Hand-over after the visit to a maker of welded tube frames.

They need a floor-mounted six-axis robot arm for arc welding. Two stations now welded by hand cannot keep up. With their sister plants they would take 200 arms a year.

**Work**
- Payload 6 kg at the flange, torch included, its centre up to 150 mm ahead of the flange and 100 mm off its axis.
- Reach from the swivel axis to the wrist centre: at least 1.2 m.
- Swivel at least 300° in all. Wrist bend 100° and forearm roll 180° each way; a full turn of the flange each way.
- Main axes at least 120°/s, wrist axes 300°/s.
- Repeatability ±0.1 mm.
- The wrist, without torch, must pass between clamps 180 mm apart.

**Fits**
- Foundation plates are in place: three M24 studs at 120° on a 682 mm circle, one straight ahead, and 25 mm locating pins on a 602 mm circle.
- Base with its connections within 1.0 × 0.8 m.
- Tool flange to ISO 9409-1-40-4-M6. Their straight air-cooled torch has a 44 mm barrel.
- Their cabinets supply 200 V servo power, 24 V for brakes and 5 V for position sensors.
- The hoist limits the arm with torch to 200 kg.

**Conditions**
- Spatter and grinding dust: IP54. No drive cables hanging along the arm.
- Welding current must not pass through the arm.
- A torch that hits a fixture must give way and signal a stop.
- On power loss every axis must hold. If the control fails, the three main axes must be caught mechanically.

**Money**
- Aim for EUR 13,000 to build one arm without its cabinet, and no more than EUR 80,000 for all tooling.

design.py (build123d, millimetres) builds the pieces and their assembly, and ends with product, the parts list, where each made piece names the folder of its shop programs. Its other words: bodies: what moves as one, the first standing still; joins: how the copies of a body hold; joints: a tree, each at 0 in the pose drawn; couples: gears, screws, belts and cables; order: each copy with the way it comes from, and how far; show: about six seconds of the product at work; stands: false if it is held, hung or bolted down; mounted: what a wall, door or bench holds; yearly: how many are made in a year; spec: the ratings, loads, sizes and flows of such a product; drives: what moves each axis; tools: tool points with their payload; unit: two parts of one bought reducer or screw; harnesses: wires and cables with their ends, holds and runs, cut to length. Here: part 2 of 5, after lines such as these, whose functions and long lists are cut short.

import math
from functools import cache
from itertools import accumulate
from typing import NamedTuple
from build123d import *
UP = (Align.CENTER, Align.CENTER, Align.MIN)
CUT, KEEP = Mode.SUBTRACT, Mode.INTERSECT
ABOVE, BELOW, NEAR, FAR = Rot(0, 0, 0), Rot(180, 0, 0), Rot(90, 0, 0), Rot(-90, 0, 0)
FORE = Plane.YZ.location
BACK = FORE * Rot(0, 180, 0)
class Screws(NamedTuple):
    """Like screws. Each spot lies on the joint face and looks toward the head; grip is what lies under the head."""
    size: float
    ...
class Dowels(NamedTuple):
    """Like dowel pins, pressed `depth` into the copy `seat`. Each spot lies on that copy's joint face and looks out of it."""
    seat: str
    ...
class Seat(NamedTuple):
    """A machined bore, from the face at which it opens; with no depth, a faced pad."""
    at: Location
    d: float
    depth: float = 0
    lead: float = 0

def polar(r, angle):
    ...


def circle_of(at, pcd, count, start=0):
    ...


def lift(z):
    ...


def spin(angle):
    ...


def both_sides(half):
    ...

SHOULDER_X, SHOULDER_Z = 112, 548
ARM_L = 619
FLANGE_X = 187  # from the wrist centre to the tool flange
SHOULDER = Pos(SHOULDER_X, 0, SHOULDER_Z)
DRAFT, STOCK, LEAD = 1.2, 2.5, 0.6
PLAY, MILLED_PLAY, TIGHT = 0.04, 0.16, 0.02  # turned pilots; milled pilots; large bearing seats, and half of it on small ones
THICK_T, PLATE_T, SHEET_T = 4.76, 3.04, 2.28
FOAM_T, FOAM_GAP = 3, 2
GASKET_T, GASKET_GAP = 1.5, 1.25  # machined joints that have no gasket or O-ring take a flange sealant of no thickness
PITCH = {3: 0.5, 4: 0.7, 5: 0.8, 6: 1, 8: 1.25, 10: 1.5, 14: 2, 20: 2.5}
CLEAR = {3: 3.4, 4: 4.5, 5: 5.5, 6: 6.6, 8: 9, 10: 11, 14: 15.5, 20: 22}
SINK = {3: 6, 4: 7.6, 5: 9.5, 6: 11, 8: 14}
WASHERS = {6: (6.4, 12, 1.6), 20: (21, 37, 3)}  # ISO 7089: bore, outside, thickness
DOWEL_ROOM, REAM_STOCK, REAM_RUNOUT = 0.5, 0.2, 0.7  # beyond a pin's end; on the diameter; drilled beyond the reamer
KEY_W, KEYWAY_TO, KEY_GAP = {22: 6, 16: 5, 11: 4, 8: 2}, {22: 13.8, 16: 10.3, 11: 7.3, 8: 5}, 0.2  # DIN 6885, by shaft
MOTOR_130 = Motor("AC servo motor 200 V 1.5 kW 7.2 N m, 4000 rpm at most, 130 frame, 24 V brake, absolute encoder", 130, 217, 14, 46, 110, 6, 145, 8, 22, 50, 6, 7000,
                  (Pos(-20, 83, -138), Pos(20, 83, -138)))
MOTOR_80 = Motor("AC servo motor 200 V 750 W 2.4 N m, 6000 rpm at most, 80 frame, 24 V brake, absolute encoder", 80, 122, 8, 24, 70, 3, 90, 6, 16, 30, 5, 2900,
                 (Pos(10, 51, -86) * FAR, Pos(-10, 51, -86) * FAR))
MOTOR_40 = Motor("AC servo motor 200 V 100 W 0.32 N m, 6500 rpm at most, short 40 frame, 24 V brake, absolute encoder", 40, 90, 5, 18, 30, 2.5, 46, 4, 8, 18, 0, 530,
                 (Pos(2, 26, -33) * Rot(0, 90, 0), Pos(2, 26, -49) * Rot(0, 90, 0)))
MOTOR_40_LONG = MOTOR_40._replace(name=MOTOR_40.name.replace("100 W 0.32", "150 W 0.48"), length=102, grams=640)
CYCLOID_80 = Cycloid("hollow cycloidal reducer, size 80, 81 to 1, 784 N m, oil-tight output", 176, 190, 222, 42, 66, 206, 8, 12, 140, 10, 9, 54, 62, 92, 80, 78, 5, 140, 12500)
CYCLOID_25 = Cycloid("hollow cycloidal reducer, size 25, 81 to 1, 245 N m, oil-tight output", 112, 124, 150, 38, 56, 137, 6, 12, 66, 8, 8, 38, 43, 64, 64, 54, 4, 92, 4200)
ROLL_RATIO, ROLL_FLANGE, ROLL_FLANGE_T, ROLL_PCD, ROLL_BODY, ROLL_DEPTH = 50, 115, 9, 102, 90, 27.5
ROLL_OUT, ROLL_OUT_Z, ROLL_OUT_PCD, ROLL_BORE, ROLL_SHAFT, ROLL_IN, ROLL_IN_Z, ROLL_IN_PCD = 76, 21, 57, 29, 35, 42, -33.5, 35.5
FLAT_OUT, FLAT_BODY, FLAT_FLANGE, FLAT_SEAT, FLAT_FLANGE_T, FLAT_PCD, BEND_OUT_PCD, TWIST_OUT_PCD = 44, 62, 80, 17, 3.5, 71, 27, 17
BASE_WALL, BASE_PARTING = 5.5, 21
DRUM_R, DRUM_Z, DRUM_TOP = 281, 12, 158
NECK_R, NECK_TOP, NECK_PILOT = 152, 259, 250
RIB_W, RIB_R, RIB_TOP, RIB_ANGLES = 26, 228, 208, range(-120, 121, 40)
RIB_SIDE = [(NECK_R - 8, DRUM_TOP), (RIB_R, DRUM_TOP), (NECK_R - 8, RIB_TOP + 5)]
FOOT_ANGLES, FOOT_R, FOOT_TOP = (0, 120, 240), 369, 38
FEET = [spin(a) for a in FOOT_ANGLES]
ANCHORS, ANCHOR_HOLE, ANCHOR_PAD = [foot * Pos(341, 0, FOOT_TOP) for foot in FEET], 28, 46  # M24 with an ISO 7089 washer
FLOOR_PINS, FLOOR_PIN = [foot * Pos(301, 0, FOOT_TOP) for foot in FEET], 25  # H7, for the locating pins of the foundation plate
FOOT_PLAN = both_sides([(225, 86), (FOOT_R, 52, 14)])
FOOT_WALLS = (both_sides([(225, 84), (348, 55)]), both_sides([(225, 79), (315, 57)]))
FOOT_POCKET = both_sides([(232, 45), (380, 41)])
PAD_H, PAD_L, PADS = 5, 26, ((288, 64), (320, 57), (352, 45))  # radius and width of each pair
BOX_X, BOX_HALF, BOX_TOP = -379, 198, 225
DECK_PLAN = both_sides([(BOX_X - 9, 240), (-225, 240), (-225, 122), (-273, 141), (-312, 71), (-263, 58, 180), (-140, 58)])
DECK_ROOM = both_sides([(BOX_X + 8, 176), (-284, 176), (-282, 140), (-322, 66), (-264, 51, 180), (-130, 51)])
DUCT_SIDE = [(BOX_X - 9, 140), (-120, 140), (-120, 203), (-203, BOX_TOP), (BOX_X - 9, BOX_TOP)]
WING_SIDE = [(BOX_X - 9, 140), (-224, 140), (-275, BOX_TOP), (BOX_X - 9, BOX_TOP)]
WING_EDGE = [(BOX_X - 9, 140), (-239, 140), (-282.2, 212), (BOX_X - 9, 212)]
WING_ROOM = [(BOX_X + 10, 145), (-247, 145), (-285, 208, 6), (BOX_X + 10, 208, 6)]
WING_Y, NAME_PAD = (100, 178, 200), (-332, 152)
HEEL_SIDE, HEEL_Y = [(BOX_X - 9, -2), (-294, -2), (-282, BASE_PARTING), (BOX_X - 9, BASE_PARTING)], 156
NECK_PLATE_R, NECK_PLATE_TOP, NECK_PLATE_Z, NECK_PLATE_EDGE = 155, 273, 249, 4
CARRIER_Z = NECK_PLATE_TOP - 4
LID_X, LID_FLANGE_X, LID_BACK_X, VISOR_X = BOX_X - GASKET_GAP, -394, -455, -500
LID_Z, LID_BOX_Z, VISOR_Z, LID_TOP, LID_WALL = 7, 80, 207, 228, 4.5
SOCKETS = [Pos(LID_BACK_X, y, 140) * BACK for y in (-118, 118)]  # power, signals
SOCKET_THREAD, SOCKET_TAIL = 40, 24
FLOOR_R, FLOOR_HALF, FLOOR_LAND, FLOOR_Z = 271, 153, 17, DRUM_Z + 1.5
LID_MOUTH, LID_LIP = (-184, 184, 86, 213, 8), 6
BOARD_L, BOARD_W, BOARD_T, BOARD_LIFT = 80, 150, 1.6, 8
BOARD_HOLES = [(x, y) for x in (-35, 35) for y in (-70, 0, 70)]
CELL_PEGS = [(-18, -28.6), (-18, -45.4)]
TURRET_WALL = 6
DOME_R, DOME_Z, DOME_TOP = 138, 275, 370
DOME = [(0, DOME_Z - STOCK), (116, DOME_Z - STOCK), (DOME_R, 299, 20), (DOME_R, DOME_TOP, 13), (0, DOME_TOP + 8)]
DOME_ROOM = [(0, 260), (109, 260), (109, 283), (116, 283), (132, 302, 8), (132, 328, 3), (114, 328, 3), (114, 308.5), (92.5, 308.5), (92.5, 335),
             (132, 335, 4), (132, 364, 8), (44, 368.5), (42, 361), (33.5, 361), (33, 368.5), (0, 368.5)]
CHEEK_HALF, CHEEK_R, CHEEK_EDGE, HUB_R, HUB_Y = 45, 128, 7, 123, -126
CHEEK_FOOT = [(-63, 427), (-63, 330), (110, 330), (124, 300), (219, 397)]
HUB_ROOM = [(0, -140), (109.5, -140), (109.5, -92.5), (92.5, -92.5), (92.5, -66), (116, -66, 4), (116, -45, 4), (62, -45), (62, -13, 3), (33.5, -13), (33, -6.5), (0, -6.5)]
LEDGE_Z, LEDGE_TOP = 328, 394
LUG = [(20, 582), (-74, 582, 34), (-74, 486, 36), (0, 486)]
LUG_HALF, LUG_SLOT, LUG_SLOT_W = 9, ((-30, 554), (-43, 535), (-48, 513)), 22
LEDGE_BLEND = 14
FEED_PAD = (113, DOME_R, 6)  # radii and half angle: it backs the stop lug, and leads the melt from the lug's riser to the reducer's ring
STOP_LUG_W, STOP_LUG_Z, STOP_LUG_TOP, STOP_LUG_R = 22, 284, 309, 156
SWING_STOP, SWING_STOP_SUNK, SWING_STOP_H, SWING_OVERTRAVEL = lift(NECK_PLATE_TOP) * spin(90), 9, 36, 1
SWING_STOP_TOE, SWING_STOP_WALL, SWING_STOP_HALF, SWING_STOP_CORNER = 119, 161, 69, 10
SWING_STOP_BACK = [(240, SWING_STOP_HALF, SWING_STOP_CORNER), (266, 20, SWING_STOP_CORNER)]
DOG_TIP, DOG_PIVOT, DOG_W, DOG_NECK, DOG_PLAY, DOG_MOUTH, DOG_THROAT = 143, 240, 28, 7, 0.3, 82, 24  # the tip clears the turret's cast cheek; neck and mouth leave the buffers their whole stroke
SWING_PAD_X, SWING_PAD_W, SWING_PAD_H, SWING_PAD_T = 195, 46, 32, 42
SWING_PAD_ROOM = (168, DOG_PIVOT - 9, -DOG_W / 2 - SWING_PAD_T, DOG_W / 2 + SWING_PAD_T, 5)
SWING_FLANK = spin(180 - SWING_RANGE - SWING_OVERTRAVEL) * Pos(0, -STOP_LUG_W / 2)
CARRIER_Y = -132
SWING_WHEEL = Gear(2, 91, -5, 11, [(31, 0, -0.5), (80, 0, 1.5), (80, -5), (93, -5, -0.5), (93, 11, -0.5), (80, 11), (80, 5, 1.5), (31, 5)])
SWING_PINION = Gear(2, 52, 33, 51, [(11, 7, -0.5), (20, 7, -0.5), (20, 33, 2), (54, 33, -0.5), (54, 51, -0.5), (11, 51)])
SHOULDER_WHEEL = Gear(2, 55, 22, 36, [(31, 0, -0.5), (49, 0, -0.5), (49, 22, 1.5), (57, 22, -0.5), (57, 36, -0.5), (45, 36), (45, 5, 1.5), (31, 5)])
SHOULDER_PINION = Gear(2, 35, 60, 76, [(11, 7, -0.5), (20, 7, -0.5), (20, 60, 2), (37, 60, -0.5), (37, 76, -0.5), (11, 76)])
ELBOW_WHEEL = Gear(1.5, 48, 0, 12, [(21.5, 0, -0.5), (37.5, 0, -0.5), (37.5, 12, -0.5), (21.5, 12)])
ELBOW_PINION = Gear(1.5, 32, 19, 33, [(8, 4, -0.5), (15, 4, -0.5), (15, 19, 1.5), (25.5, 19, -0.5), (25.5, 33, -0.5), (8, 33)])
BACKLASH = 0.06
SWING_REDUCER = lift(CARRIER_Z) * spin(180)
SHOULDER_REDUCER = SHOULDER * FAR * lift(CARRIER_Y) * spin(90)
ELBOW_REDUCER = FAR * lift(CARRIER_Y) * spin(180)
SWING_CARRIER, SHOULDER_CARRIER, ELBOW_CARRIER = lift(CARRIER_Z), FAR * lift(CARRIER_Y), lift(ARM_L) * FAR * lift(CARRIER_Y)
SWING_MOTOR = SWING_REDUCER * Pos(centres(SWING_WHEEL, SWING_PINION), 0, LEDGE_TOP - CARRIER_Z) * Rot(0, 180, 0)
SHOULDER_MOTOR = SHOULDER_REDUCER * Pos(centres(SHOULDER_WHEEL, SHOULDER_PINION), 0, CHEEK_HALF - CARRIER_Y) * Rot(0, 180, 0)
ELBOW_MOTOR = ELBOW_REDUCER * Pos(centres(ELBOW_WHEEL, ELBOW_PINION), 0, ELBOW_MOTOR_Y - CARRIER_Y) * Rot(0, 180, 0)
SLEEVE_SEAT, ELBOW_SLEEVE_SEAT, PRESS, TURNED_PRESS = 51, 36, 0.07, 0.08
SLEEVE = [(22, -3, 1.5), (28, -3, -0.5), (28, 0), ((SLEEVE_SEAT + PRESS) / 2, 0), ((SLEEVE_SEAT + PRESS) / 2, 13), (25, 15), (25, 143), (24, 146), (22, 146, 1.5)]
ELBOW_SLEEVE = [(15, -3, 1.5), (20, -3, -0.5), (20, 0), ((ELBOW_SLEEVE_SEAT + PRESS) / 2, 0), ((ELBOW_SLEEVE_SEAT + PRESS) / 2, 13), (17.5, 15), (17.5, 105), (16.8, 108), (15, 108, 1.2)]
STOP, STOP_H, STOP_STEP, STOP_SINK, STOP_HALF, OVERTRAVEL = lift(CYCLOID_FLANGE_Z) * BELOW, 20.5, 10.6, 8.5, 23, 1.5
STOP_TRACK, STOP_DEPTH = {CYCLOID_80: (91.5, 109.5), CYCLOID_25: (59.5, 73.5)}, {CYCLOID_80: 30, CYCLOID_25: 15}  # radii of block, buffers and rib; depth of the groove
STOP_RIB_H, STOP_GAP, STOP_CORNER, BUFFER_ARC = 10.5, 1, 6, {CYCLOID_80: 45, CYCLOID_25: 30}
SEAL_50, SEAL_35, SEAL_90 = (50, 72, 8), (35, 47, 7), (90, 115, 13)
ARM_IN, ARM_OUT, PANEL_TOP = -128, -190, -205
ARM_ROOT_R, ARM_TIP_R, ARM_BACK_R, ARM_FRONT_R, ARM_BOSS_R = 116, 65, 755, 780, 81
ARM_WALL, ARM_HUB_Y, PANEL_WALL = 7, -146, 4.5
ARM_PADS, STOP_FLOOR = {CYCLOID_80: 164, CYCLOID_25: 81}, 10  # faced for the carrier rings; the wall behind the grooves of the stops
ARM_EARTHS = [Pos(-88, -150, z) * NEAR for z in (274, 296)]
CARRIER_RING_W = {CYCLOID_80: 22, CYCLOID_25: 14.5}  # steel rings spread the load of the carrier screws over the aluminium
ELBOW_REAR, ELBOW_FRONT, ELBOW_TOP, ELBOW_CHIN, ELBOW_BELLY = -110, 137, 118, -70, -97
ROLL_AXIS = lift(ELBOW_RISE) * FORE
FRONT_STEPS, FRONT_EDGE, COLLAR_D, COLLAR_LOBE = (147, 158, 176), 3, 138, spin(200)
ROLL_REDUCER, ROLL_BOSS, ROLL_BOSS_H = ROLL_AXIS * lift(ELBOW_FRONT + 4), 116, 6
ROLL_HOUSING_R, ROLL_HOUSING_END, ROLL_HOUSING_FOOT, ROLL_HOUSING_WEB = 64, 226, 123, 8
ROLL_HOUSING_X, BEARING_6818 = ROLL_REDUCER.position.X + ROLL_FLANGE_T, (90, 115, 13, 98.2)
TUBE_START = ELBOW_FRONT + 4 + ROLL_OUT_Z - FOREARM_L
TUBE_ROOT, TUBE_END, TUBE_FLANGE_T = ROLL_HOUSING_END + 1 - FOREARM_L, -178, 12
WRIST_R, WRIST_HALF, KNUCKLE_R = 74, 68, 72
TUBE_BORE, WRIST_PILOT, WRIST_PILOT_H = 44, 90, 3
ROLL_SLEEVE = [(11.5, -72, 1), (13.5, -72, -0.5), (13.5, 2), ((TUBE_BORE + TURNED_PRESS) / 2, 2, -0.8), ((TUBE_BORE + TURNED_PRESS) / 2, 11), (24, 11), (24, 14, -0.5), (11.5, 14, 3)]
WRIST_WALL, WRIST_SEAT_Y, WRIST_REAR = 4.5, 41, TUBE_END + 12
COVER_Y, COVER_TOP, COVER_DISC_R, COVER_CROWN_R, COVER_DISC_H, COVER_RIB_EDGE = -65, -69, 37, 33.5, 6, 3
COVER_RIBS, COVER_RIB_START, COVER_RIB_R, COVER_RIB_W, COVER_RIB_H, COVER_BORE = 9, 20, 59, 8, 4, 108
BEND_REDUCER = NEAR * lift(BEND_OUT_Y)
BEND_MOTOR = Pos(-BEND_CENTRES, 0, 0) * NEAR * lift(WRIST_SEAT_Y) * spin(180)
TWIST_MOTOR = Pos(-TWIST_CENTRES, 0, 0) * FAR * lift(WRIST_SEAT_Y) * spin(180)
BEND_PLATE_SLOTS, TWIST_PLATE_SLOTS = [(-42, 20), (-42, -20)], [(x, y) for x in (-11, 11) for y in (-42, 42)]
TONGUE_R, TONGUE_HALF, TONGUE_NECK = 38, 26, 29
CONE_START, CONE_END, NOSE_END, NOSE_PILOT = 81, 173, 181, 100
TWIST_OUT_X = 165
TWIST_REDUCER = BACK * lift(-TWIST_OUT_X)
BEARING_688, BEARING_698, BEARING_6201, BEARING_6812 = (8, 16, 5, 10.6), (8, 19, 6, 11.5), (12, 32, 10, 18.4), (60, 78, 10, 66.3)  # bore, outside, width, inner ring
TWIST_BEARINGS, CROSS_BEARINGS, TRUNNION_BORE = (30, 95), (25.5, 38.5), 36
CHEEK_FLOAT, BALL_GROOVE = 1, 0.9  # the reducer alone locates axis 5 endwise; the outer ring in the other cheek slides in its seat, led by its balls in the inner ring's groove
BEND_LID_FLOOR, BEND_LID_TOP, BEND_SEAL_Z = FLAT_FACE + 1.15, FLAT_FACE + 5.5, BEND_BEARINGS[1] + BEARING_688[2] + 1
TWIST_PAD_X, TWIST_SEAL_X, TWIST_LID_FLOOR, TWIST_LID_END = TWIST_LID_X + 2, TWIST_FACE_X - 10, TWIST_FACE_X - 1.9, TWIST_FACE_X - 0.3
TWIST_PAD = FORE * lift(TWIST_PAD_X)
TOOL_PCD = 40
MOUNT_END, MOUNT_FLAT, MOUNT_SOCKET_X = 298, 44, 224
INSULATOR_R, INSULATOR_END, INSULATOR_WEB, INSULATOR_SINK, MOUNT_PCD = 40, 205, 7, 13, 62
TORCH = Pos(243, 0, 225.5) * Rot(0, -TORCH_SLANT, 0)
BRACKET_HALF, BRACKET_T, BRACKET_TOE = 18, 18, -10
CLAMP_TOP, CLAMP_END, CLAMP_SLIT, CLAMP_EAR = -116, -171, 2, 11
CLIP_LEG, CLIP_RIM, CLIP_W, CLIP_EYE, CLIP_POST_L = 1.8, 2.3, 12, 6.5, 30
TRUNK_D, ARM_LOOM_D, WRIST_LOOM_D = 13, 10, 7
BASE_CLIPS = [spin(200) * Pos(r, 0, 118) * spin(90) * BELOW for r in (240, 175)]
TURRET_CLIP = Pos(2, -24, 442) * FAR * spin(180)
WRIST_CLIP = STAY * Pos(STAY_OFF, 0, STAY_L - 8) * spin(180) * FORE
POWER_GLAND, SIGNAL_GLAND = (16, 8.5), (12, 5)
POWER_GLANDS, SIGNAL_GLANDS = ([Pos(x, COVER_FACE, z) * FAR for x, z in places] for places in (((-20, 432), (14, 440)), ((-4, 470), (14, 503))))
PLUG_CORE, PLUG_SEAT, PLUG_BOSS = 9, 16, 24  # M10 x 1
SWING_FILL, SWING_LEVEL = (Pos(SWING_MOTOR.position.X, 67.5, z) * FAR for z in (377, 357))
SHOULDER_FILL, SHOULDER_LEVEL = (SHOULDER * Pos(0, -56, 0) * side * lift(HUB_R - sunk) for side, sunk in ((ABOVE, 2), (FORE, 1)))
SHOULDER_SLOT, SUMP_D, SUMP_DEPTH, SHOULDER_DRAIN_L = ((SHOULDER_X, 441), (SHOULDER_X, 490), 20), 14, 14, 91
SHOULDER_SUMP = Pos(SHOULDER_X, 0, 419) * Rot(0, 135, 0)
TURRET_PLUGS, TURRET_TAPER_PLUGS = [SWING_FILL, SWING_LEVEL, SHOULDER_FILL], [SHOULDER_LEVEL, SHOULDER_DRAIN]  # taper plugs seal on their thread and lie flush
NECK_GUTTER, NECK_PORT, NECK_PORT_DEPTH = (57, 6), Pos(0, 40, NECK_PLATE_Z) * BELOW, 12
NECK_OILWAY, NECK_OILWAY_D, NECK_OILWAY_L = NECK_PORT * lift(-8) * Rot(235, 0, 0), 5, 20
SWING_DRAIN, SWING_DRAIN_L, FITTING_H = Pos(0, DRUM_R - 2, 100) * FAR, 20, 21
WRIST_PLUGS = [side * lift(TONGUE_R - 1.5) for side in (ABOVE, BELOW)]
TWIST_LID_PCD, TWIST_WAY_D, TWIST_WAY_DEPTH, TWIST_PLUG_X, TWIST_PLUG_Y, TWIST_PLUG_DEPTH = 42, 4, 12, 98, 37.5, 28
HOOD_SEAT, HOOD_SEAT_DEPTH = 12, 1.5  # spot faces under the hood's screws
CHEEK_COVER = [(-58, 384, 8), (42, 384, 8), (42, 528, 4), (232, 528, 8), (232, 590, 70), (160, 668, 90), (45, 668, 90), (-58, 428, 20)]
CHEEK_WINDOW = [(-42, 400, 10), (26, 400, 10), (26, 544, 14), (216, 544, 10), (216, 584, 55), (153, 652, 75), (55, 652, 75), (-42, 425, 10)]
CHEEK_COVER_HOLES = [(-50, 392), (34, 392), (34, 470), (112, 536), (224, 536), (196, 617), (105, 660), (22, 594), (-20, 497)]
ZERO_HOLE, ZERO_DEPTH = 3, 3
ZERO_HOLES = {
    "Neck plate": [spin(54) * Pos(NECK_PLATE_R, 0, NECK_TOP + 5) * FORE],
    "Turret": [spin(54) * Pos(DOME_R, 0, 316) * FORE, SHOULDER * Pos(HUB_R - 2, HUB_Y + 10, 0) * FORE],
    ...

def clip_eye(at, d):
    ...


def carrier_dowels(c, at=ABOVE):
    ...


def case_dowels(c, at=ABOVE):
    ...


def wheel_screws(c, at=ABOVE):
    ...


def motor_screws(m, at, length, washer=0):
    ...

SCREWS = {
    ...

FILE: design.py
    "Wrist clip screw": Screws(5, 10, CLIP_LEG, [clip_eye(WRIST_CLIP, WRIST_LOOM_D)], kind="ISO7380"),
    "Bend case screw": Screws(3, 16, BEND_LID_TOP - FLAT_SEAT, circle_of(BEND_REDUCER * lift(FLAT_SEAT), FLAT_PCD, 8)),
    "Bend motor screw": motor_screws(MOTOR_40_LONG, BEND_MOTOR, 10),
    "Bend plate screw": Screws(4, 12, THICK_T, [BEND_MOTOR * Pos(x, y, 0) for x, y in BEND_PLATE_SLOTS]),
    "Twist motor screw": motor_screws(MOTOR_40, TWIST_MOTOR, 10),
    "Twist plate screw": Screws(4, 12, THICK_T, [TWIST_MOTOR * Pos(x, y, 0) for x, y in TWIST_PLATE_SLOTS]),
    "Round cover screw": Screws(3, 10, 4.5, circle_of(NEAR * lift(-COVER_Y), 2 * COVER_RIB_R, COVER_RIBS, COVER_RIB_START), 6),
    "Belt cover screw": Screws(4, 12, 5, [Pos(x, WRIST_SEAT_Y, z) * FAR for x, z in both_sides([(-158, 55), (-100, 55), (-38, 55), (34, 54), (64, 0)])], 30),
    # wrist body
    "Bend output screw": Screws(5, 12, 5, circle_of(BEND_REDUCER * BELOW, BEND_OUT_PCD, 6, 30)),
    "Trunnion screw": Screws(4, 20, 13, circle_of(FAR * lift(TONGUE_HALF), 47, 4, 45), 6),
    "Twist lid screw": Screws(4, 40, 31, circle_of(TWIST_PAD, TWIST_LID_PCD, 3), 6),
    "Twist case screw": Screws(3, 10, FLAT_FLANGE_T, circle_of(TWIST_REDUCER * lift(FLAT_SEAT), FLAT_PCD, 8)),
    "Nose screw": Screws(4, 12, 3.6, circle_of(FORE * lift(CONE_END), 116, 8, 22.5), 6),
    # tool
    "Flange screw": Screws(4, 20, 11, circle_of(FORE * lift(TWIST_OUT_X), TWIST_OUT_PCD, 6)),
    "Insulator screw": Screws(6, 16, INSULATOR_WEB + WASHERS[6][2], circle_of(FORE * lift(FLANGE_X), TOOL_PCD, 4, 45), 11),
    "Mount screw": Screws(6, 25, 11, circle_of(FORE * lift(INSULATOR_END), MOUNT_PCD, 4), 92),
    "Bracket screw": Screws(8, 20, 9.5, [FORE * Pos(0, z, MOUNT_END) for z in (BRACKET_TOE, 16)], 12),
    "Clamp screw": Screws(6, 20, CLAMP_EAR + CLAMP_SLIT / 2 - 2, [TORCH * Pos(-CLAMP_SLIT / 2, 35, z) * Rot(0, 90, 0) for z in (-129, -149)], 8),
}

# Dowels clock every link from the floor to the torch, and carry the torque that the screws' friction does not
# Where a close pilot or a round dowel already locates the joint, they are diamond pins, which leave 0.1 of room toward it and away from it.
DOWELS = {
    "Neck dowel": Dowels("Base-1", "base", 10, 20, 12, [spin(126) * SCREWS["Neck bolt"].spots[0]]),
    "Swing carrier dowel": Dowels("Neck plate-1", "base", 10, 22, 12, carrier_dowels(CYCLOID_80, SWING_CARRIER), diamond=True),
    "Swing case dowel": Dowels("Turret-1", "turret", 8, 20, 10, case_dowels(CYCLOID_80, SWING_REDUCER), diamond=True),
    "Shoulder case dowel": Dowels("Turret-1", "turret", 8, 40, 12, case_dowels(CYCLOID_80, SHOULDER_REDUCER), diamond=True),
    "Shoulder carrier dowel": Dowels("Upper arm-1", "upper arm", 10, 24, 14, carrier_dowels(CYCLOID_80, SHOULDER_CARRIER), diamond=True),
    "Elbow carrier dowel": Dowels("Upper arm-1", "upper arm", 8, 20, 11, carrier_dowels(CYCLOID_25, ELBOW_CARRIER), diamond=True),
    "Elbow case dowel": Dowels("Elbow housing-1", "elbow", 6, 30, 10, case_dowels(CYCLOID_25, ELBOW_REDUCER), diamond=True),
    "Front plate dowel": Dowels("Elbow housing-1", "elbow", 6, 16, 8, [ROLL_AXIS * Pos(-81, 47, ELBOW_FRONT)]),
    "Front plate diamond pin": Dowels("Elbow housing-1", "elbow", 6, 16, 8, [ROLL_AXIS * Pos(81, -18, ELBOW_FRONT) * spin(-22)], diamond=True),
    "Roll case dowel": Dowels("Front plate-1", "elbow", 4, 10, 5, circle_of(ROLL_REDUCER, ROLL_PCD, 1, 15), diamond=True),
    "Tube dowel": Dowels("Roll reducer output-1", "forearm", 4, 10, 5, [FORE * spin(a) * Pos(ROLL_OUT_PCD / 2, 0, TUBE_START) for a in (15, 165)], diamond=True),
    "Wrist dowel": Dowels("Wrist housing-1", "forearm", 6, 12, 6, [Pos(TUBE_END, 0, -56) * BACK]),
    "Bend output dowel": Dowels("Bend reducer output-1", "wrist", 4, 10, 5, circle_of(BEND_REDUCER * BELOW, BEND_OUT_PCD, 1, 180), diamond=True),
    "Flange dowel": Dowels("Twist reducer output-1", "tool", 4, 10, 5, [FORE * spin(a) * Pos(16, 0, TWIST_OUT_X) for a in (0, 165)], diamond=True),
    "Tool dowel": Dowels("Tool flange-1", "tool", 6, 12, 6, [FORE * Pos(0, TOOL_PCD / 2, FLANGE_X)]),
    "Mount dowel": Dowels("Insulating flange-1", "tool", 6, 16, 10, circle_of(FORE * lift(INSULATOR_END), MOUNT_PCD, 1, 22)),
    "Bracket dowel": Dowels("Collision mount-1", "tool", 6, 12, 6, [FORE * Pos(-11, 3, MOUNT_END)]),
    "Bracket diamond pin": Dowels("Collision mount-1", "tool", 6, 12, 6, [FORE * Pos(11, 3, MOUNT_END)], diamond=True),
}

BASE_SEATS = [Seat(lift(NECK_TOP), 2 * NECK_R + 4), Seat(lift(NECK_TOP), NECK_PILOT, 12, LEAD), *(Seat(at, ANCHOR_PAD + 2) for at in ANCHORS)]
BOARD_SEATS = [Seat(at, 11) for at in SCREWS["Board screw"].spots]
NECK_PLATE_SEATS = [Seat(lift(NECK_PLATE_TOP), CYCLOID_80.carrier, NECK_PLATE_TOP - CARRIER_Z, LEAD), Seat(SWING_CARRIER, SLEEVE_SEAT, CARRIER_Z - NECK_PLATE_Z + 0.5), Seat(SWING_CARRIER, *NECK_GUTTER)]
TURRET_SEATS = [
    Seat(lift(DOME_Z) * BELOW, 244),
    Seat(lift(DOME_Z) * BELOW, CYCLOID_80.flange + 2, CARRIER_Z + CYCLOID_80.seat - DOME_Z),
    Seat(SWING_REDUCER * lift(CYCLOID_80.seat) * BELOW, CYCLOID_80.body, 25, LEAD),
    Seat(lift(363) * BELOW, 88), Seat(lift(363) * BELOW, SEAL_50[1], SEAL_50[2], LEAD), Seat(lift(371) * BELOW, 54, 9),
    Seat(SWING_MOTOR * BELOW, MOTOR_130.pilot, 11),
    Seat(SHOULDER * NEAR * lift(-HUB_Y), CYCLOID_80.flange + 2, CARRIER_Y + CYCLOID_80.seat - HUB_Y),
    Seat(SHOULDER_REDUCER * lift(CYCLOID_80.seat) * BELOW, CYCLOID_80.body, 25, LEAD),
    Seat(SHOULDER * NEAR * lift(13), SEAL_50[1], SEAL_50[2] + 1, LEAD), Seat(SHOULDER * NEAR * lift(4), 54, 5),
    Seat(SHOULDER_MOTOR * BELOW, MOTOR_130.pilot, MOTOR_130.pilot_h + 0.5, LEAD),
    *(Seat(at, PLUG_SEAT) for at in TURRET_PLUGS),
]
ARM_SEATS = [
    Seat(FAR * lift(ARM_IN), CYCLOID_80.carrier, ARM_IN - CARRIER_Y, LEAD), Seat(SHOULDER_CARRIER, SLEEVE_SEAT, 18),
    Seat(lift(ARM_L) * FAR * lift(ARM_IN), CYCLOID_25.carrier, ARM_IN - CARRIER_Y, LEAD), Seat(ELBOW_CARRIER, ELBOW_SLEEVE_SEAT, 18),
    Seat(NEAR * lift(-ARM_HUB_Y), ARM_PADS[CYCLOID_80]), Seat(lift(ARM_L) * NEAR * lift(-ARM_HUB_Y), ARM_PADS[CYCLOID_25]), *(Seat(at, 19) for at in ARM_EARTHS),
]
ELBOW_SEATS = [
    Seat(NEAR * lift(-HUB_Y), CYCLOID_25.flange + 1, CARRIER_Y + CYCLOID_25.seat - HUB_Y),
    Seat(ELBOW_REDUCER * lift(CYCLOID_25.seat) * BELOW, CYCLOID_25.body, 19, LEAD),
    Seat(NEAR * lift(53), SEAL_35[1], SEAL_35[2] + 1, LEAD), Seat(NEAR * lift(45), 38, 13),
    Seat(ELBOW_MOTOR * BELOW, MOTOR_80.pilot, MOTOR_80.pilot_h + 0.5, LEAD), Seat(ELBOW_MOTOR * BELOW, 55, 40),
]
HOOD_SEATS = [Seat(at * lift(SCREWS["Hood screw"].grip), HOOD_SEAT) for at in SCREWS["Hood screw"].spots]
FRONT_PLATE_SEATS = [Seat(ROLL_AXIS * lift(FRONT_STEPS[2]), ROLL_HOUSING_FOOT + 0.5, FRONT_STEPS[2] - ROLL_HOUSING_X + 1, LEAD), Seat(ROLL_REDUCER * lift(ROLL_FLANGE_T - 1), ROLL_FLANGE + 1, ROLL_FLANGE_T - 1),
                     Seat(ROLL_REDUCER, ROLL_BODY, ROLL_BOSS_H + 4.5, LEAD)]
TUBE_SEATS = [Seat(FORE * lift(TUBE_END), 2 * WRIST_R + 4), Seat(FORE * lift(TUBE_END), WRIST_PILOT, WRIST_PILOT_H + 0.5, LEAD)]
WRIST_HOUSING_SEATS = [
    Seat(NEAR * lift(-COVER_Y), 2 * KNUCKLE_R + 1), Seat(NEAR * lift(-COVER_Y), COVER_BORE, -COVER_Y - WRIST_SEAT_Y, LEAD), Seat(NEAR * lift(WRIST_SEAT_Y), FLAT_BODY, 14, LEAD),
    Seat(FAR * lift(WRIST_SEAT_Y), BEARING_6812[1] + TIGHT, BEARING_6812[2] + CHEEK_FLOAT, LEAD), Seat(FAR * lift(WRIST_SEAT_Y - BEARING_6812[2] - CHEEK_FLOAT), 73, 3),
]
WRIST_BODY_SEATS = [
    Seat(FORE * lift(CONE_END), 148), Seat(FORE * lift(CONE_END), NOSE_PILOT, 14, LEAD), Seat(TWIST_PAD, 54),
    Seat(TWIST_PAD, BEARING_6201[1] - TIGHT / 2, TWIST_PAD_X - TWIST_BEARINGS[0]), Seat(FORE * lift(TWIST_BEARINGS[0]), 28, 22),
    Seat(NEAR * lift(TONGUE_HALF), 80), Seat(NEAR * lift(TONGUE_HALF), FLAT_OUT, 2, 0.4),
    Seat(FAR * lift(TONGUE_HALF), 80), Seat(FAR * lift(TONGUE_HALF), TRUNNION_BORE, 45, LEAD), *(Seat(at, PLUG_SEAT) for at in WRIST_PLUGS),
]


# ================================================================ features that many pieces share
def outline(corners):
    """A closed outline. A third number rounds its corner, or bevels it if it is negative."""
    with BuildSketch() as flat:
        with BuildLine():
            Polyline([c[:2] for c in corners], close=True)
        make_face()
        for x, y, size in (c for c in corners if len(c) > 2):
            corner = flat.vertices().sort_by_distance((x, y, 0))[0]
            if size > 0:
                fillet(corner, size)
            else:
                chamfer(corner, -size)
    return flat.sketch


def oblong(x0, x1, y0, y1, corner=0):
    return outline([(x, y, corner)[:3 if corner else 2] for x, y in ((x0, y0), (x1, y0), (x1, y1), (x0, y1))])


def disc(d, x=0, y=0):
    with BuildSketch() as flat:
        with Locations((x, y)):
            Circle(d / 2)
    return flat.sketch


def hexagon(flats):
    with BuildSketch() as flat:
        RegularPolygon(flats / 2, 6, major_radius=False)
    return flat.sketch


def slot(a, b, width):
    with BuildSketch() as flat:
        SlotCenterPoint(((a[0] + b[0]) / 2, (a[1] + b[1]) / 2), b, width)
    return flat.sketch


def sector(inner, outer, half):
    with BuildSketch() as flat:
        with BuildLine():
            for r in (inner, outer):
                CenterArc((0, 0), r, -half, 2 * half)
            for angle in (-half, half):
                Line(polar(inner, angle), polar(outer, angle))
        make_face()
    return flat.sketch


def prism(sketch, z0, z1, at=ABOVE, mode=Mode.ADD):
    extrude(at * lift(z0) * sketch, amount=z1 - z0, mode=mode)


def across(sketch, y0, y1, mode=Mode.ADD):
    """Extrudes a side view (x, z) from y0 to y1."""
    prism(sketch, -y1, -y0, NEAR, mode)


def turned(profile, at=ABOVE, mode=Mode.ADD):
    """Revolves corners (r, z) about the z of at."""
    revolve(at * NEAR * outline(profile), Axis.Z.located(at), mode=mode)


def ring(bore, d, z0, z1, at=ABOVE, mode=Mode.ADD):
    turned([(bore / 2, z0), (d / 2, z0), (d / 2, z1), (bore / 2, z1)], at, mode)


def drafted(sketch, z0, parting, z1, at=ABOVE, mode=Mode.ADD, angle=DRAFT):
    """A block that is as large as the sketch at the parting and has draft from there both ways."""
    halves = []
    for height in (z - parting for z in (z0, z1) if z != parting):
        with BuildPart() as half:
            extrude(sketch, amount=height)
            draft([f for f in half.faces() if abs(f.normal_at().Z) < 0.5], Plane.XY, math.copysign(angle, height))
        halves.append(at * lift(parting) * half.part)
    add(halves, mode=mode)


def pattern(shape, spots, mode=CUT):
    add([at * shape for at in spots], mode=mode)


def pins(d, z0, z1, spots, mode=CUT):
    pattern(Solid.make_cylinder(d / 2, z1 - z0, Plane.XY.offset(z0)), spots, mode)


def tap_depths(s):
    """How deep the thread and the drill go for these screws."""
    thread = s.length - s.grip + 2 * PITCH[s.size]
    return thread, thread + 2 * PITCH[s.size]


def ports(size, core, thread, drill, spots):
    """Drilled holes with a thread in their mouths."""
    pattern(make_turned([(0, 0), (size / 2, 0), (size / 2, -thread), (core / 2, -thread), (core / 2, -drill), (0, -drill - 0.18 * core)]), spots)


def tapped(*names, at=ABOVE):
    for s in (SCREWS[name] for name in names):
        ports(s.size, s.size - PITCH[s.size], *tap_depths(s), [at * spot for spot in s.spots])


def cleared(*sets, at=ABOVE):
    for s in (SCREWS[name] if isinstance(name, str) else name for name in sets):
        pins(CLEAR[s.size], 0, s.grip, [at * spot for spot in s.spots])
        if s.sink:
            pins(SINK[s.size], s.grip, s.grip + s.sink, [at * spot for spot in s.spots])


def reamed(*names, at=ABOVE):
    """The holes for these dowels, on either side of the joint face."""
    for p in (DOWELS[name] for name in names):
        core = (p.d - REAM_STOCK) / 2
        low, high = ([(p.d / 2, way * end), (core, way * end), (core, way * (end + REAM_RUNOUT)), (0, way * (end + REAM_RUNOUT + 0.36 * core))]
                     for way, end in ((-1, p.depth + DOWEL_ROOM), (1, p.length - p.depth + DOWEL_ROOM)))
        pattern(make_turned([*reversed(low), *high]), [at * spot for spot in p.spots])


def zero_holes(name):
    pins(ZERO_HOLE, -ZERO_DEPTH, 2, ZERO_HOLES[name])


def keyway(bore, z0, z1):
    prism(oblong(0, KEYWAY_TO[bore], -KEY_W[bore] / 2, KEY_W[bore] / 2), z0, z1, mode=CUT)


def key_plan(shaft, z0, z1):
    """A feather key as seen from x."""
    width = KEY_W[shaft]
    return slot((0, z0 + width / 2), (0, z1 - width / 2), width)


def bored(seats):
    for s in seats:
        mouth = [(s.d / 2, -s.lead), (s.d / 2 + s.lead, 0), (s.d / 2, 0)] if s.lead else []
        turned([(0, -s.depth), (s.d / 2, -s.depth), *mouth, (s.d / 2, STOCK + 1.5), (0, STOCK + 1.5)], s.at, CUT)


def make_turned(profile):
    with BuildPart() as piece:
        turned(profile)
    return piece.part

# ================================================================ base
@cache
def base_skin():
    with BuildPart() as roof:  # the duct's ramp, and the two sloping wings with their bevelled edges
        across(outline(DUCT_SIDE), -WING_Y[0], WING_Y[0])
        for side in (1, -1):
            across(outline(WING_SIDE), side * WING_Y[0], side * WING_Y[1])
            loft([NEAR * lift(side * y) * outline(view) for y, view in zip(WING_Y[1:], (WING_SIDE, WING_EDGE))], ruled=True)
        drafted(outline(DECK_PLAN), 140, 140, BOX_TOP + 1, mode=KEEP)
        prism(oblong(BOX_X - 9, -130, -240, 240), 0, DRUM_TOP)
    with BuildPart() as box:
        drafted(oblong(BOX_X - 9, -135, -BOX_HALF, BOX_HALF), DRUM_Z, BASE_PARTING, BOX_TOP + 1)
        add(roof.part, mode=KEEP)
        drafted(Pos(NAME_PAD) * oblong(-19, 19, -18, 18), BOX_TOP - 1, BOX_TOP - 1, BOX_TOP + 3)
    with BuildPart() as heels:
        for side in (1, -1):
            drafted(oblong(BOX_X - 9, -270, side * HEEL_Y, side * BOX_HALF), -2, BASE_PARTING, BASE_PARTING)
        across(outline(HEEL_SIDE), -240, 240, KEEP)
    with BuildPart() as foot:
        drafted(outline(FOOT_PLAN), PAD_H, BASE_PARTING, FOOT_TOP)
        loft([lift(z) * outline(plan) for z, plan in zip((FOOT_TOP, DRUM_TOP), FOOT_WALLS)], ruled=True)
        for r, width in PADS:
            for side in (1, -1):
                drafted(oblong(r - PAD_L / 2, r + PAD_L / 2, side * 4, side * width, 3), -2, PAD_H, PAD_H)
        drafted(disc(2 * FLOOR_R + 2), 0, 0, DRUM_Z, mode=CUT)
    with BuildPart() as pocket:
        drafted(outline(FOOT_POCKET), FOOT_TOP, DRUM_TOP + 1, DRUM_TOP + 1)
    with BuildPart() as rib:
        drafted(oblong(NECK_R - 8, RIB_R + 2, -RIB_W / 2 - 0.5, RIB_W / 2 + 0.5), DRUM_TOP, DRUM_TOP, RIB_TOP + 6)
        across(outline(RIB_SIDE), -RIB_W, RIB_W, KEEP)
    with BuildPart() as skin:
        turned([(0, DRUM_Z), (DRUM_R, DRUM_Z, 9), (DRUM_R - 3, DRUM_TOP, 12), (NECK_R + 2, DRUM_TOP), (NECK_R, NECK_TOP + STOCK), (0, NECK_TOP + STOCK)])
        add([box.part, heels.part])
        pattern(foot.part, FEET, Mode.ADD)
        pattern(pocket.part, FEET)
        pattern(rib.part, [spin(a) for a in RIB_ANGLES], Mode.ADD)
        pins(ANCHOR_PAD, 0, 1.5, ANCHORS, Mode.ADD)
        split(bisect_by=Plane.YZ.offset(BOX_X - STOCK))
    return skin.part


def floor_plan(inset=0):
    return disc(2 * (FLOOR_R - inset)) + oblong(BOX_X + 2 + inset, 0, inset - FLOOR_HALF, FLOOR_HALF - inset, 10)


def box_window(inset=0):
    """The opening in the back of the base, with the lugs that carry screws."""
    with BuildSketch() as window:
        add(oblong(inset - 160, 160 - inset, 88 + inset, 205 - inset, 10))
        for side in (1, -1):
            add([oblong(side * (48 - inset), side * (111 + inset), 70, 110 + inset, 8), oblong(side * (87 - inset), side * (111 + inset), 185 - inset, 230, 8)], mode=CUT)
    return window.sketch


@cache
def base_room():
    floor, ceiling, neck = FLOOR_Z + BASE_WALL, DRUM_TOP - BASE_WALL, NECK_R - BASE_WALL
    with BuildPart() as deck:
        prism(outline(DECK_ROOM), 140, BOX_TOP)
        across(Pos(0, -BASE_WALL) * outline(DUCT_SIDE), -200, 200, KEEP)
        for side in (1, -1):
            across(outline(WING_ROOM), side * 148, side * 188)
    with BuildPart() as rib:  # the neck's ribs are hollow from below
        across(Pos(0, -BASE_WALL - 2) * outline(RIB_SIDE), BASE_WALL - RIB_W / 2, RIB_W / 2 - BASE_WALL)
        fillet(rib.edges().group_by(SortBy.LENGTH)[-1], 3)
    with BuildPart() as room:
        turned([(0, DRUM_Z), (FLOOR_R - FLOOR_LAND, DRUM_Z), (FLOOR_R - FLOOR_LAND, floor), (DRUM_R - BASE_WALL, floor, 4), (DRUM_R - 3 - BASE_WALL, ceiling, 7), (neck + 1, ceiling, 5), (neck, NECK_TOP - 10, 3),
                (NECK_PILOT / 2 - STOCK, NECK_TOP - 10), (NECK_PILOT / 2 - STOCK, NECK_TOP + STOCK), (0, NECK_TOP + STOCK)])
        drafted(oblong(BOX_X + 6, -150, BASE_WALL - BOX_HALF, BOX_HALF - BASE_WALL, 6), floor, floor, ceiling)
        prism(floor_plan(FLOOR_LAND), DRUM_Z, 30)
        add(deck.part)
        pattern(rib.part, [spin(a) for a in RIB_ANGLES], Mode.ADD)
        prism(box_window(), BOX_X - STOCK, BOX_X + 15, FORE)
        for at in FEET:  # walls of the bolt pockets
            prism(oblong(232 - BASE_WALL + 1, 300, -49, 49, 5), FOOT_TOP - 10, DRUM_TOP, at, CUT)
        pins(25, -22, 0, SCREWS["Neck bolt"].spots + DOWELS["Neck dowel"].spots)
        pins(42, -36, 0, SCREWS["Box bolt"].spots)
        for _, y, z in (at.position for at in SCREWS["Box screw"].spots):  # the outer bosses run into the side walls
            prism(slot((y, z), (math.copysign(BOX_HALF, y), z), 15) if abs(y) > FLOOR_HALF else disc(18, y, z), BOX_X, BOX_X + 18, FORE, CUT)
        pins(16, -16, 0, SCREWS["Earth screw"].spots)
        pins(14, -16, 0, SCREWS["Floor screw"].spots)
        pins(PLUG_BOSS, -SWING_DRAIN_L, 0, [SWING_DRAIN])
        for at in BASE_CLIPS:
            prism(oblong(-4, 22, -7, 7, 4), at.position.Z - DRUM_TOP, 0, at, CUT)
    return room.part


def make_base():
    with BuildPart() as base:
        add(base_skin())
        add(base_room(), mode=CUT)
        split(bisect_by=Plane.XY)
        bored(BASE_SEATS)
        split(bisect_by=Plane.YZ.offset(BOX_X))
        prism(floor_plan(-1), 0, FLOOR_Z, mode=CUT)
        pins(ANCHOR_HOLE, -FOOT_TOP, 0, ANCHORS)
        pins(FLOOR_PIN, -FOOT_TOP, 0, FLOOR_PINS)
        tapped("Neck bolt", "Box bolt", "Box screw", "Floor screw", "Earth screw", "Base clip screw")
        reamed("Neck dowel")
        pins(10, -SWING_DRAIN_L, STOCK, [SWING_DRAIN])  # M10 x 1
    return base.part


def visor_plan(inset):
    with BuildSketch() as plan:
        with BuildLine():
            half = BOX_HALF + 4 - inset
            ThreePointArc((LID_BACK_X + 4, half), (VISOR_X + inset, 0), (LID_BACK_X + 4, -half))
            Polyline((LID_BACK_X + 4, -half), (BOX_X + 9, -half), (BOX_X + 9, half), (LID_BACK_X + 4, half))
        make_face()
    return plan.sketch


@cache
def connector_box_skin():
    face = LID_X + STOCK
    with BuildPart() as skin:
        drafted(oblong(1 - BOX_HALF, BOX_HALF - 1, VISOR_Z - 3, LID_TOP), VISOR_X - 1, face, face, FORE)
        prism(visor_plan(0), 0, 300, mode=KEEP)
        fillet([e for e in skin.edges() if e.length > 2 * BOX_HALF], 6)
        drafted(oblong(1 - BOX_HALF, BOX_HALF - 1, LID_Z, LID_TOP), LID_FLANGE_X, face, face, FORE)
        drafted(oblong(-BOX_HALF - 2, BOX_HALF + 2, LID_BOX_Z, VISOR_Z + 1, 2), LID_BACK_X, face, face, FORE)
    return skin.part


@cache
def connector_box_room():
    with BuildPart() as room:
        prism(oblong(8 - BOX_HALF, BOX_HALF - 8, LID_BOX_Z + 6, LID_TOP - 7, 5), LID_BACK_X + LID_WALL, LID_X, FORE)
        prism(visor_plan(12), VISOR_Z + 4, LID_TOP - 7)
        split(bisect_by=Plane.YZ.offset(LID_X - LID_LIP), keep=Keep.BOTTOM)
        prism(oblong(*LID_MOUTH), LID_X - LID_LIP, LID_X + STOCK, FORE)
        for _, y, z in (at.position for at in SCREWS["Box screw"].spots):  # each screw's boss runs into the nearest wall
            wall = (math.copysign(BOX_HALF, y), z) if abs(y) > FLOOR_HALF else (y, min((LID_BOX_Z, LID_TOP), key=lambda level: abs(level - z)))
            prism(slot((y, z), wall, 18), LID_BACK_X - 4, BOX_X + 5, FORE, CUT)
        pins(8, -BOARD_LIFT, 2, SCREWS["Board screw"].spots)
    return room.part


def make_connector_box():
    with BuildPart() as box:
        add(connector_box_skin())
        add(connector_box_room(), mode=CUT)
        split(bisect_by=Plane.YZ.offset(LID_X), keep=Keep.BOTTOM)
        bored(BOARD_SEATS)
        cleared("Box bolt", "Box screw")
        tapped("Board screw")
        pins(SOCKET_THREAD + 0.5, -LID_WALL, 0, SOCKETS)
    return box.part


def make_box_gasket():
    with BuildPart() as gasket:
        prism(oblong(-194, 194, LID_Z + 1, BOX_TOP - 1, 10), 0, GASKET_T)
        prism(box_window(-1), 0, GASKET_T, mode=CUT)
        prism(oblong(-74, 74, 87, 130, 4), 0, GASKET_T, mode=CUT)  # the earth points stay bare
        for s in (SCREWS["Box bolt"], SCREWS["Box screw"]):
            pins(CLEAR[s.size], 0, GASKET_T, [Pos(at.position.Y, at.position.Z) for at in s.spots])
    return gasket.part


def make_neck_plate():
    with BuildPart() as plate:
        pilot = (NECK_PILOT - MILLED_PLAY) / 2
        turned([(0, NECK_PLATE_Z), (pilot, NECK_PLATE_Z, -LEAD), (pilot, NECK_TOP), (NECK_PLATE_R, NECK_TOP), (NECK_PLATE_R, NECK_PLATE_TOP, NECK_PLATE_EDGE), (0, NECK_PLATE_TOP)])
        bored(NECK_PLATE_SEATS)
        cleared("Neck bolt", "Swing carrier screw")
        prism(swing_stop_pocket(), -SWING_STOP_SUNK, 0, SWING_STOP, CUT)
        reamed("Neck dowel", "Swing carrier dowel")
        ports(10, PLUG_CORE, NECK_PORT_DEPTH - 3, NECK_PORT_DEPTH, [NECK_PORT])  # M10 x 1
        pins(NECK_OILWAY_D, 0, NECK_OILWAY_L, [NECK_OILWAY])
        zero_holes("Neck plate")
    return plate.part


def swing_stop_pocket():
    half = SWING_STOP_HALF + MILLED_PLAY / 2
    return oblong(SWING_STOP_TOE - MILLED_PLAY / 2, NECK_PLATE_R + 28, -half, half, SWING_STOP_CORNER)


def swing_stop_plan(inner=SWING_STOP_WALL):
    return outline(both_sides([(inner, SWING_STOP_HALF, SWING_STOP_CORNER), *SWING_STOP_BACK]))


def swing_stop_room():
    """The buffers' pocket, the mouth for the dog's nose, and the socket of its knuckle."""
    with BuildSketch() as room:
        add([oblong(*SWING_PAD_ROOM), oblong(DOG_TIP, SWING_PAD_X, -DOG_MOUTH / 2, DOG_MOUTH / 2), oblong(SWING_PAD_X, DOG_PIVOT, -DOG_THROAT / 2, DOG_THROAT / 2), disc(DOG_W + DOG_PLAY, DOG_PIVOT)])
    return room.sketch


def make_swing_stop():
    with BuildPart() as stop:
        prism(swing_stop_plan(SWING_STOP_TOE), -SWING_STOP_SUNK, 0)
        prism(swing_stop_plan(), 0, SWING_STOP_H)
        prism(swing_stop_room(), 0, SWING_STOP_H, mode=CUT)
        cleared("Neck bolt", at=SWING_STOP.inverse())
        tapped("Stop lid screw", at=SWING_STOP.inverse())
    return stop.part


def swing_dog_plan():
    """A nose that lies flat on the lug's flank, a shank between the buffers, and a round knuckle."""
    tip, along = (SWING_FLANK * Pos(DOG_TIP, 0)).position, SWING_FLANK.x_axis.direction
    root, shoulder = tip + along * (DOG_W / 2 - tip.Y) / along.Y, SWING_PAD_X + SWING_PAD_W / 2
    with BuildSketch() as plan:
        add(outline(both_sides([(tip.X, tip.Y, 1), (root.X, root.Y), (shoulder, DOG_W / 2), (DOG_PIVOT - 10, DOG_NECK / 2)])))
        add(disc(DOG_W, DOG_PIVOT))
        fillet([v for v in plan.vertices() if shoulder + 1 < v.X < DOG_PIVOT], 5)
    return plan.sketch


def make_swing_dog():
    with BuildPart() as dog:
        prism(swing_dog_plan(), 0, SWING_STOP_H - DOG_PLAY)
    return dog.part


def make_stop_lid():
    with BuildPart() as lid:
        prism(swing_stop_plan(), 0, SHEET_T)
        cleared("Stop lid screw", at=(SWING_STOP * lift(SWING_STOP_H)).inverse())
    return lid.part


def make_swing_buffer():
    with BuildPart() as pad:
        prism(oblong(-SWING_PAD_W / 2, SWING_PAD_W / 2, -SWING_PAD_T / 2, SWING_PAD_T / 2, 3), 0, SWING_PAD_H)
    return pad.part


def floor_holes(thickness):
    pins(CLEAR[5], 0, thickness, [Pos(at.position.X, at.position.Y) for at in SCREWS["Floor screw"].spots])


def make_floor_plate():
    with BuildPart() as plate:
        prism(floor_plan(), 0, SHEET_T)
        floor_holes(SHEET_T)
    return plate.part


def make_floor_gasket():
    with BuildPart() as gasket:
        prism(floor_plan() - floor_plan(FLOOR_LAND - 1), 0, FOAM_T)
        floor_holes(FOAM_T)
    return gasket.part


def make_junction_board():
    with BuildPart() as board:
        Box(BOARD_L, BOARD_W, BOARD_T, align=UP)
        with Locations(*BOARD_HOLES, *CELL_PEGS):
            Hole(1.6)
    return board.part


# ================================================================ turret
def cheek_side(inset=0):
    def touch(point, side):
        dx, dz = point[0] - SHOULDER_X, point[1] - SHOULDER_Z
        x, z = polar(CHEEK_R, math.degrees(math.atan2(dz, dx) + side * math.acos(CHEEK_R / math.hypot(dx, dz))))
        return SHOULDER_X + x, SHOULDER_Z + z

    rear, front = touch(CHEEK_FOOT[0], -1), touch(CHEEK_FOOT[-1], 1)
    with BuildSketch() as side:
        with BuildLine():
            Polyline(rear, *CHEEK_FOOT, front)
            ThreePointArc(front, (SHOULDER_X, SHOULDER_Z + CHEEK_R), rear)
        make_face()
        if inset:
            offset(amount=-inset, kind=Kind.INTERSECTION)
    return side.sketch


def ledge_top():
    """What is faced for the axis 1 motor."""
    x, half = SWING_MOTOR.position.X, MOTOR_130.frame / 2
    return oblong(x - 3 * half, x + half + 3, -3 * half, 3 * half)


def ledge_blend(side, dome, radius):
    """The fillet between a side of the ledge and the dome, as seen from above."""
    half = MOTOR_130.frame / 2 - 0.1
    x = -math.sqrt((dome - 0.1 + radius) ** 2 - (half + radius) ** 2)
    centre, inside = Vector(x, side * (half + radius)), Vector(x, side * (half - 3))
    on_dome = centre.normalized() * (dome - 0.1)
    with BuildSketch() as blend:
        with BuildLine():
            RadiusArc((x, side * half), on_dome, -side * radius)
            Polyline(on_dome, on_dome * 0.98, inside * 0.9, inside, (x, side * half))
        make_face()
    return blend.sketch


@cache
def turret_skin():
    x, half = SWING_MOTOR.position.X, MOTOR_130.frame / 2
    with BuildPart() as cheek:
        drafted(cheek_side(), -CHEEK_HALF - STOCK, 0, CHEEK_HALF, NEAR)
        chamfer(cheek.faces().sort_by(Axis.Y)[0].edges(), CHEEK_EDGE)
    with BuildPart() as ledge:
        drafted(oblong(x - half - 1, x + half + 1, LEDGE_Z - 1, LEDGE_TOP + STOCK + 1), -half, 0, half, NEAR)
        prism(oblong(x - half - 2, x + half + 2, -half - 2, half + 2, -14), 0, 500, mode=KEEP)
    with BuildSketch() as lug:
        add([disc(STOP_LUG_W, 0, STOP_LUG_TOP - STOP_LUG_W / 2), oblong(-STOP_LUG_W / 2, STOP_LUG_W / 2, STOP_LUG_Z, STOP_LUG_TOP - STOP_LUG_W / 2)])
    with BuildSketch() as eye:
        with BuildLine():
            bow = ThreePointArc(*LUG_SLOT)
        SlotArc(bow, LUG_SLOT_W)
    with BuildPart() as skin:
        turned(DOME)
        add([cheek.part, ledge.part])
        drafted(disc(2 * HUB_R), 30, 30, -HUB_Y, SHOULDER * NEAR)
        drafted(outline(LUG) - eye.sketch, -LUG_HALF, 0, LUG_HALF, NEAR)
        drafted(lug.sketch, 110, 110, STOP_LUG_R, NEAR)
        for side in (1, -1):
            loft([lift(z) * ledge_blend(side, r, blend) for z, r, blend in ((LEDGE_Z + 1, DOME_R, LEDGE_BLEND), (357, DOME_R, LEDGE_BLEND), (366, DOME_R - 3.5, 3))], ruled=True)
        drafted(slot((0, 0), (0, SWING_FILL.position.Z - SWING_LEVEL.position.Z), PLUG_BOSS), -6, -6, 1.5, SWING_FILL)
    return skin.part


@cache
def turret_rooms():  # the two gear rooms and the cable room
    with BuildPart() as swing:
        turned(DOME_ROOM)
        turned([(0, -12), (52.5, -12), (52.5, 10), (59, 10, 3), (59, 60, 3), (0, 60)], SWING_MOTOR)
        prism(spin(-90) * sector(*FEED_PAD), DOME_Z, LEDGE_Z + 2, mode=CUT)
    with BuildPart() as shoulder:
        turned(HUB_ROOM, SHOULDER * FAR)
        turned([(0, -12), (41, -12), (41, 84, 3), (0, 84)], SHOULDER_MOTOR)
        pins(PLUG_BOSS, -8.5, 0, [SHOULDER_FILL, SHOULDER_LEVEL])
        across(slot(*SHOULDER_SLOT), -CHEEK_HALF - 7, -CHEEK_HALF + 7)
        turned([(0, -8), (SUMP_D / 2, -8), (SUMP_D / 2 - 1, SUMP_DEPTH), (0, SUMP_DEPTH)], SHOULDER_SUMP)
    with BuildPart() as cables:
        across(cheek_side(TURRET_WALL + 1), TURRET_WALL - CHEEK_HALF, CHEEK_HALF - TURRET_WALL - 1)
        chamfer(cables.faces().sort_by(Axis.Y)[0].edges(), 4)
        turned(DOME, mode=CUT)
        turned([(0, -50), (68, -50), (68, -7, 8), (44, -7), (40, 0), (0, 0)], SHOULDER * FAR, CUT)
        ring(0, 94, 0, 90, SHOULDER_MOTOR, CUT)
        prism(oblong(-64, 64, -64, 64, 12), 0, 13, SHOULDER_MOTOR, CUT)
        prism(oblong(-8, 24, -9, 9, 4), -20, 0, TURRET_CLIP, CUT)
        pins(PLUG_BOSS, -8, SHOULDER_DRAIN_L, [SHOULDER_SUMP])
        across(outline(CHEEK_WINDOW), 35, CHEEK_HALF + STOCK)
    return swing.part, shoulder.part, cables.solids().sort_by(SortBy.VOLUME)[-1]


def make_turret():
    with BuildPart() as turret:
        add(turret_skin())
        add(list(turret_rooms()), mode=CUT)
        prism(ledge_top(), LEDGE_TOP, LEDGE_TOP + 10, mode=CUT)
        across(oblong(-72, 300, DOME_TOP + 11, 800), CHEEK_HALF, CHEEK_HALF + 10, CUT)
        bored(TURRET_SEATS)
        tapped("Swing case screw", "Swing motor screw", "Shoulder case screw", "Shoulder motor screw", "Shoulder stop screw", "Turret clip screw", "Cheek cover screw")
        reamed("Swing case dowel", "Shoulder case dowel")
        zero_holes("Turret")
        pins(10, -10, STOCK, TURRET_PLUGS + TURRET_TAPER_PLUGS)  # M10 x 1
        pins(PLUG_CORE, 0, SHOULDER_DRAIN_L, [SHOULDER_SUMP])
    return turret.part


def make_cheek_cover():
    with BuildPart() as cover:
        prism(outline(CHEEK_COVER), 0, PLATE_T)
        with Locations(*CHEEK_COVER_HOLES):
            Hole(CLEAR[5] / 2)
        for places, (size, _) in ((POWER_GLANDS, POWER_GLAND), (SIGNAL_GLANDS, SIGNAL_GLAND)):
            with Locations([(at.position.X, at.position.Z) for at in places]):
                Hole(size / 2 + 0.25)
    return cover.part


def make_cheek_gasket():
    with BuildPart() as gasket:
        prism(outline(CHEEK_COVER), 0, GASKET_T)
        prism(outline(CHEEK_WINDOW), 0, GASKET_T, mode=CUT)
        with Locations(*CHEEK_COVER_HOLES):
            Hole(CLEAR[5] / 2)
    return gasket.part


# ================================================================ gears
def toothed(g):
    """The outline of a 20 degree involute gear, with a tooth on x."""
    pitch = g.module * g.teeth / 2
    base, root, tip = pitch * math.cos(math.radians(20)), pitch - 1.25 * g.module, pitch + g.module + 0.1

    def half(r):
        roll, mesh = math.acos(min(base / r, 1)), math.radians(20)
        return math.degrees((math.pi * g.module / 2 - BACKLASH) / (2 * pitch) + math.tan(mesh) - mesh - math.tan(roll) + roll)

    radii = [root + (tip - root) * k / 5 for k in range(6)]
    with BuildSketch() as teeth:
        with BuildLine():
            edges = []
            for a in (k * 360 / g.teeth for k in range(g.teeth)):
                up, down = ([Vector(polar(r, a + side * half(r))) for r in radii] for side in (-1, 1))
                edges += [Edge.make_spline(up), Edge.make_line(up[-1], down[-1]), Edge.make_spline(down),
                          Edge.make_three_point_arc(down[0], polar(root, a + 180 / g.teeth), polar(root, a + 360 / g.teeth - half(root)))]
            add(edges)
        make_face()
    return teeth.sketch


def make_wheel(g, c):
    with BuildPart() as wheel:
        turned(g.profile)
        cleared(wheel_screws(c))
        prism(toothed(g), -10, 100, mode=KEEP)
    return wheel.part


def make_pinion(g, m):
    with BuildPart() as pinion:
        turned(g.profile)
        keyway(m.shaft, 0, g.end)
        prism(toothed(g), -10, 100, mode=KEEP)
    return pinion.part


def make_swing_wheel():
    return make_wheel(SWING_WHEEL, CYCLOID_80)


def make_shoulder_wheel():
    return make_wheel(SHOULDER_WHEEL, CYCLOID_80)


def make_elbow_wheel():
    return make_wheel(ELBOW_WHEEL, CYCLOID_25)


def make_swing_pinion():
    return make_pinion(SWING_PINION, MOTOR_130)


def make_shoulder_pinion():
    return make_pinion(SHOULDER_PINION, MOTOR_130)


def make_elbow_pinion():
    return make_pinion(ELBOW_PINION, MOTOR_80)


def make_end_washer():
    with BuildPart() as washer:
        ring(6.4, 28, 0, SHEET_T)
    return washer.part


def stop_track(c, half, gap=0):
    inner, outer = STOP_TRACK[c]
    return sector(inner - gap, outer + gap, half)


def stop_plans(c):
    """The foot, beside the reducer's case; the head, which reaches in over it; and the blade, which runs in the arm's groove."""
    return [*(sector(r, c.flange / 2 + 0.2, STOP_HALF) for r in (c.body / 2 + 0.6, STOP_TRACK[c][0])), stop_track(c, STOP_HALF)]


def make_stop(axis, c, reducer):
    foot, head, blade = stop_plans(c)
    s, own = SCREWS[f"{axis} stop screw"], (reducer * STOP).inverse()
    with BuildPart() as stop:
        prism(foot, 0, STOP_STEP)
        prism(head, STOP_STEP, STOP_H)
        prism(blade, STOP_H, STOP_H + STOP_DEPTH[c])
        cleared(s, at=own)
        for at in s.spots:  # the heads' pockets are open to the outside
            prism(oblong(0, SINK[s.size], -SINK[s.size] / 2, SINK[s.size] / 2), s.grip, s.grip + s.sink, own * at, CUT)
        reamed(f"{axis} case dowel", at=own)
    return stop.part


def make_shoulder_stop():
    return make_stop("Shoulder", CYCLOID_80, SHOULDER_REDUCER)


def make_elbow_stop():
    return make_stop("Elbow", CYCLOID_25, ELBOW_REDUCER)


def make_buffer(c):
    """Its round corners lie in the end of the groove."""
    with BuildPart() as buffer:
        with BuildSketch() as plan:
            add(stop_track(c, BUFFER_ARC[c] / 2))
            fillet([v for v in plan.vertices() if v.Y < 0], STOP_CORNER)
        extrude(amount=(STOP_DEPTH[c] + STOP_RIB_H) / 2, both=True)
    return buffer.part


def make_shoulder_buffer():
    return make_buffer(CYCLOID_80)


def make_elbow_buffer():
    return make_buffer(CYCLOID_25)


def make_carrier_ring(c):
    with BuildPart() as washer:
        ring(c.carrier_pcd - CARRIER_RING_W[c], c.carrier_pcd + CARRIER_RING_W[c], 0, THICK_T)
        pins(CLEAR[c.carrier_screw], 0, THICK_T, circle_of(ABOVE, c.carrier_pcd, c.carrier_screws))
    return washer.part


def make_large_carrier_ring():
    return make_carrier_ring(CYCLOID_80)


def make_elbow_carrier_ring():
    return make_carrier_ring(CYCLOID_25)


def make_cable_sleeve():
    return make_turned(SLEEVE)


def make_elbow_sleeve():
    return make_turned(ELBOW_SLEEVE)


def make_roll_sleeve():
    return make_turned(ROLL_SLEEVE)


# ================================================================ upper arm
def arm_side(inset=0):
    """Two hubs, joined by a bowed back and a hollow front."""
    hubs = (Vector(0, 0), ARM_ROOT_R), (Vector(0, ARM_L), ARM_TIP_R)
    ends = []
    for radius, way in ((ARM_BACK_R, -1), (ARM_FRONT_R, 1)):
        a, b = radius + way * ARM_ROOT_R, radius + way * ARM_TIP_R
        z = (a * a - b * b + ARM_L ** 2) / (2 * ARM_L)
        centre = Vector(math.sqrt(a * a - z * z), z)
        ends.append([hub + (centre - hub).normalized() * way * (r - inset) for hub, r in hubs])
    (back_low, back_high), (front_low, front_high) = ends
    with BuildSketch() as side:
        with BuildLine():
            RadiusArc(back_low, back_high, ARM_BACK_R - inset)
            ThreePointArc(back_high, (0, ARM_L + ARM_TIP_R - inset), front_high)
            RadiusArc(front_low, front_high, ARM_FRONT_R + inset)
            ThreePointArc(front_low, (0, inset - ARM_ROOT_R), back_low)
        make_face()
    return side.sketch
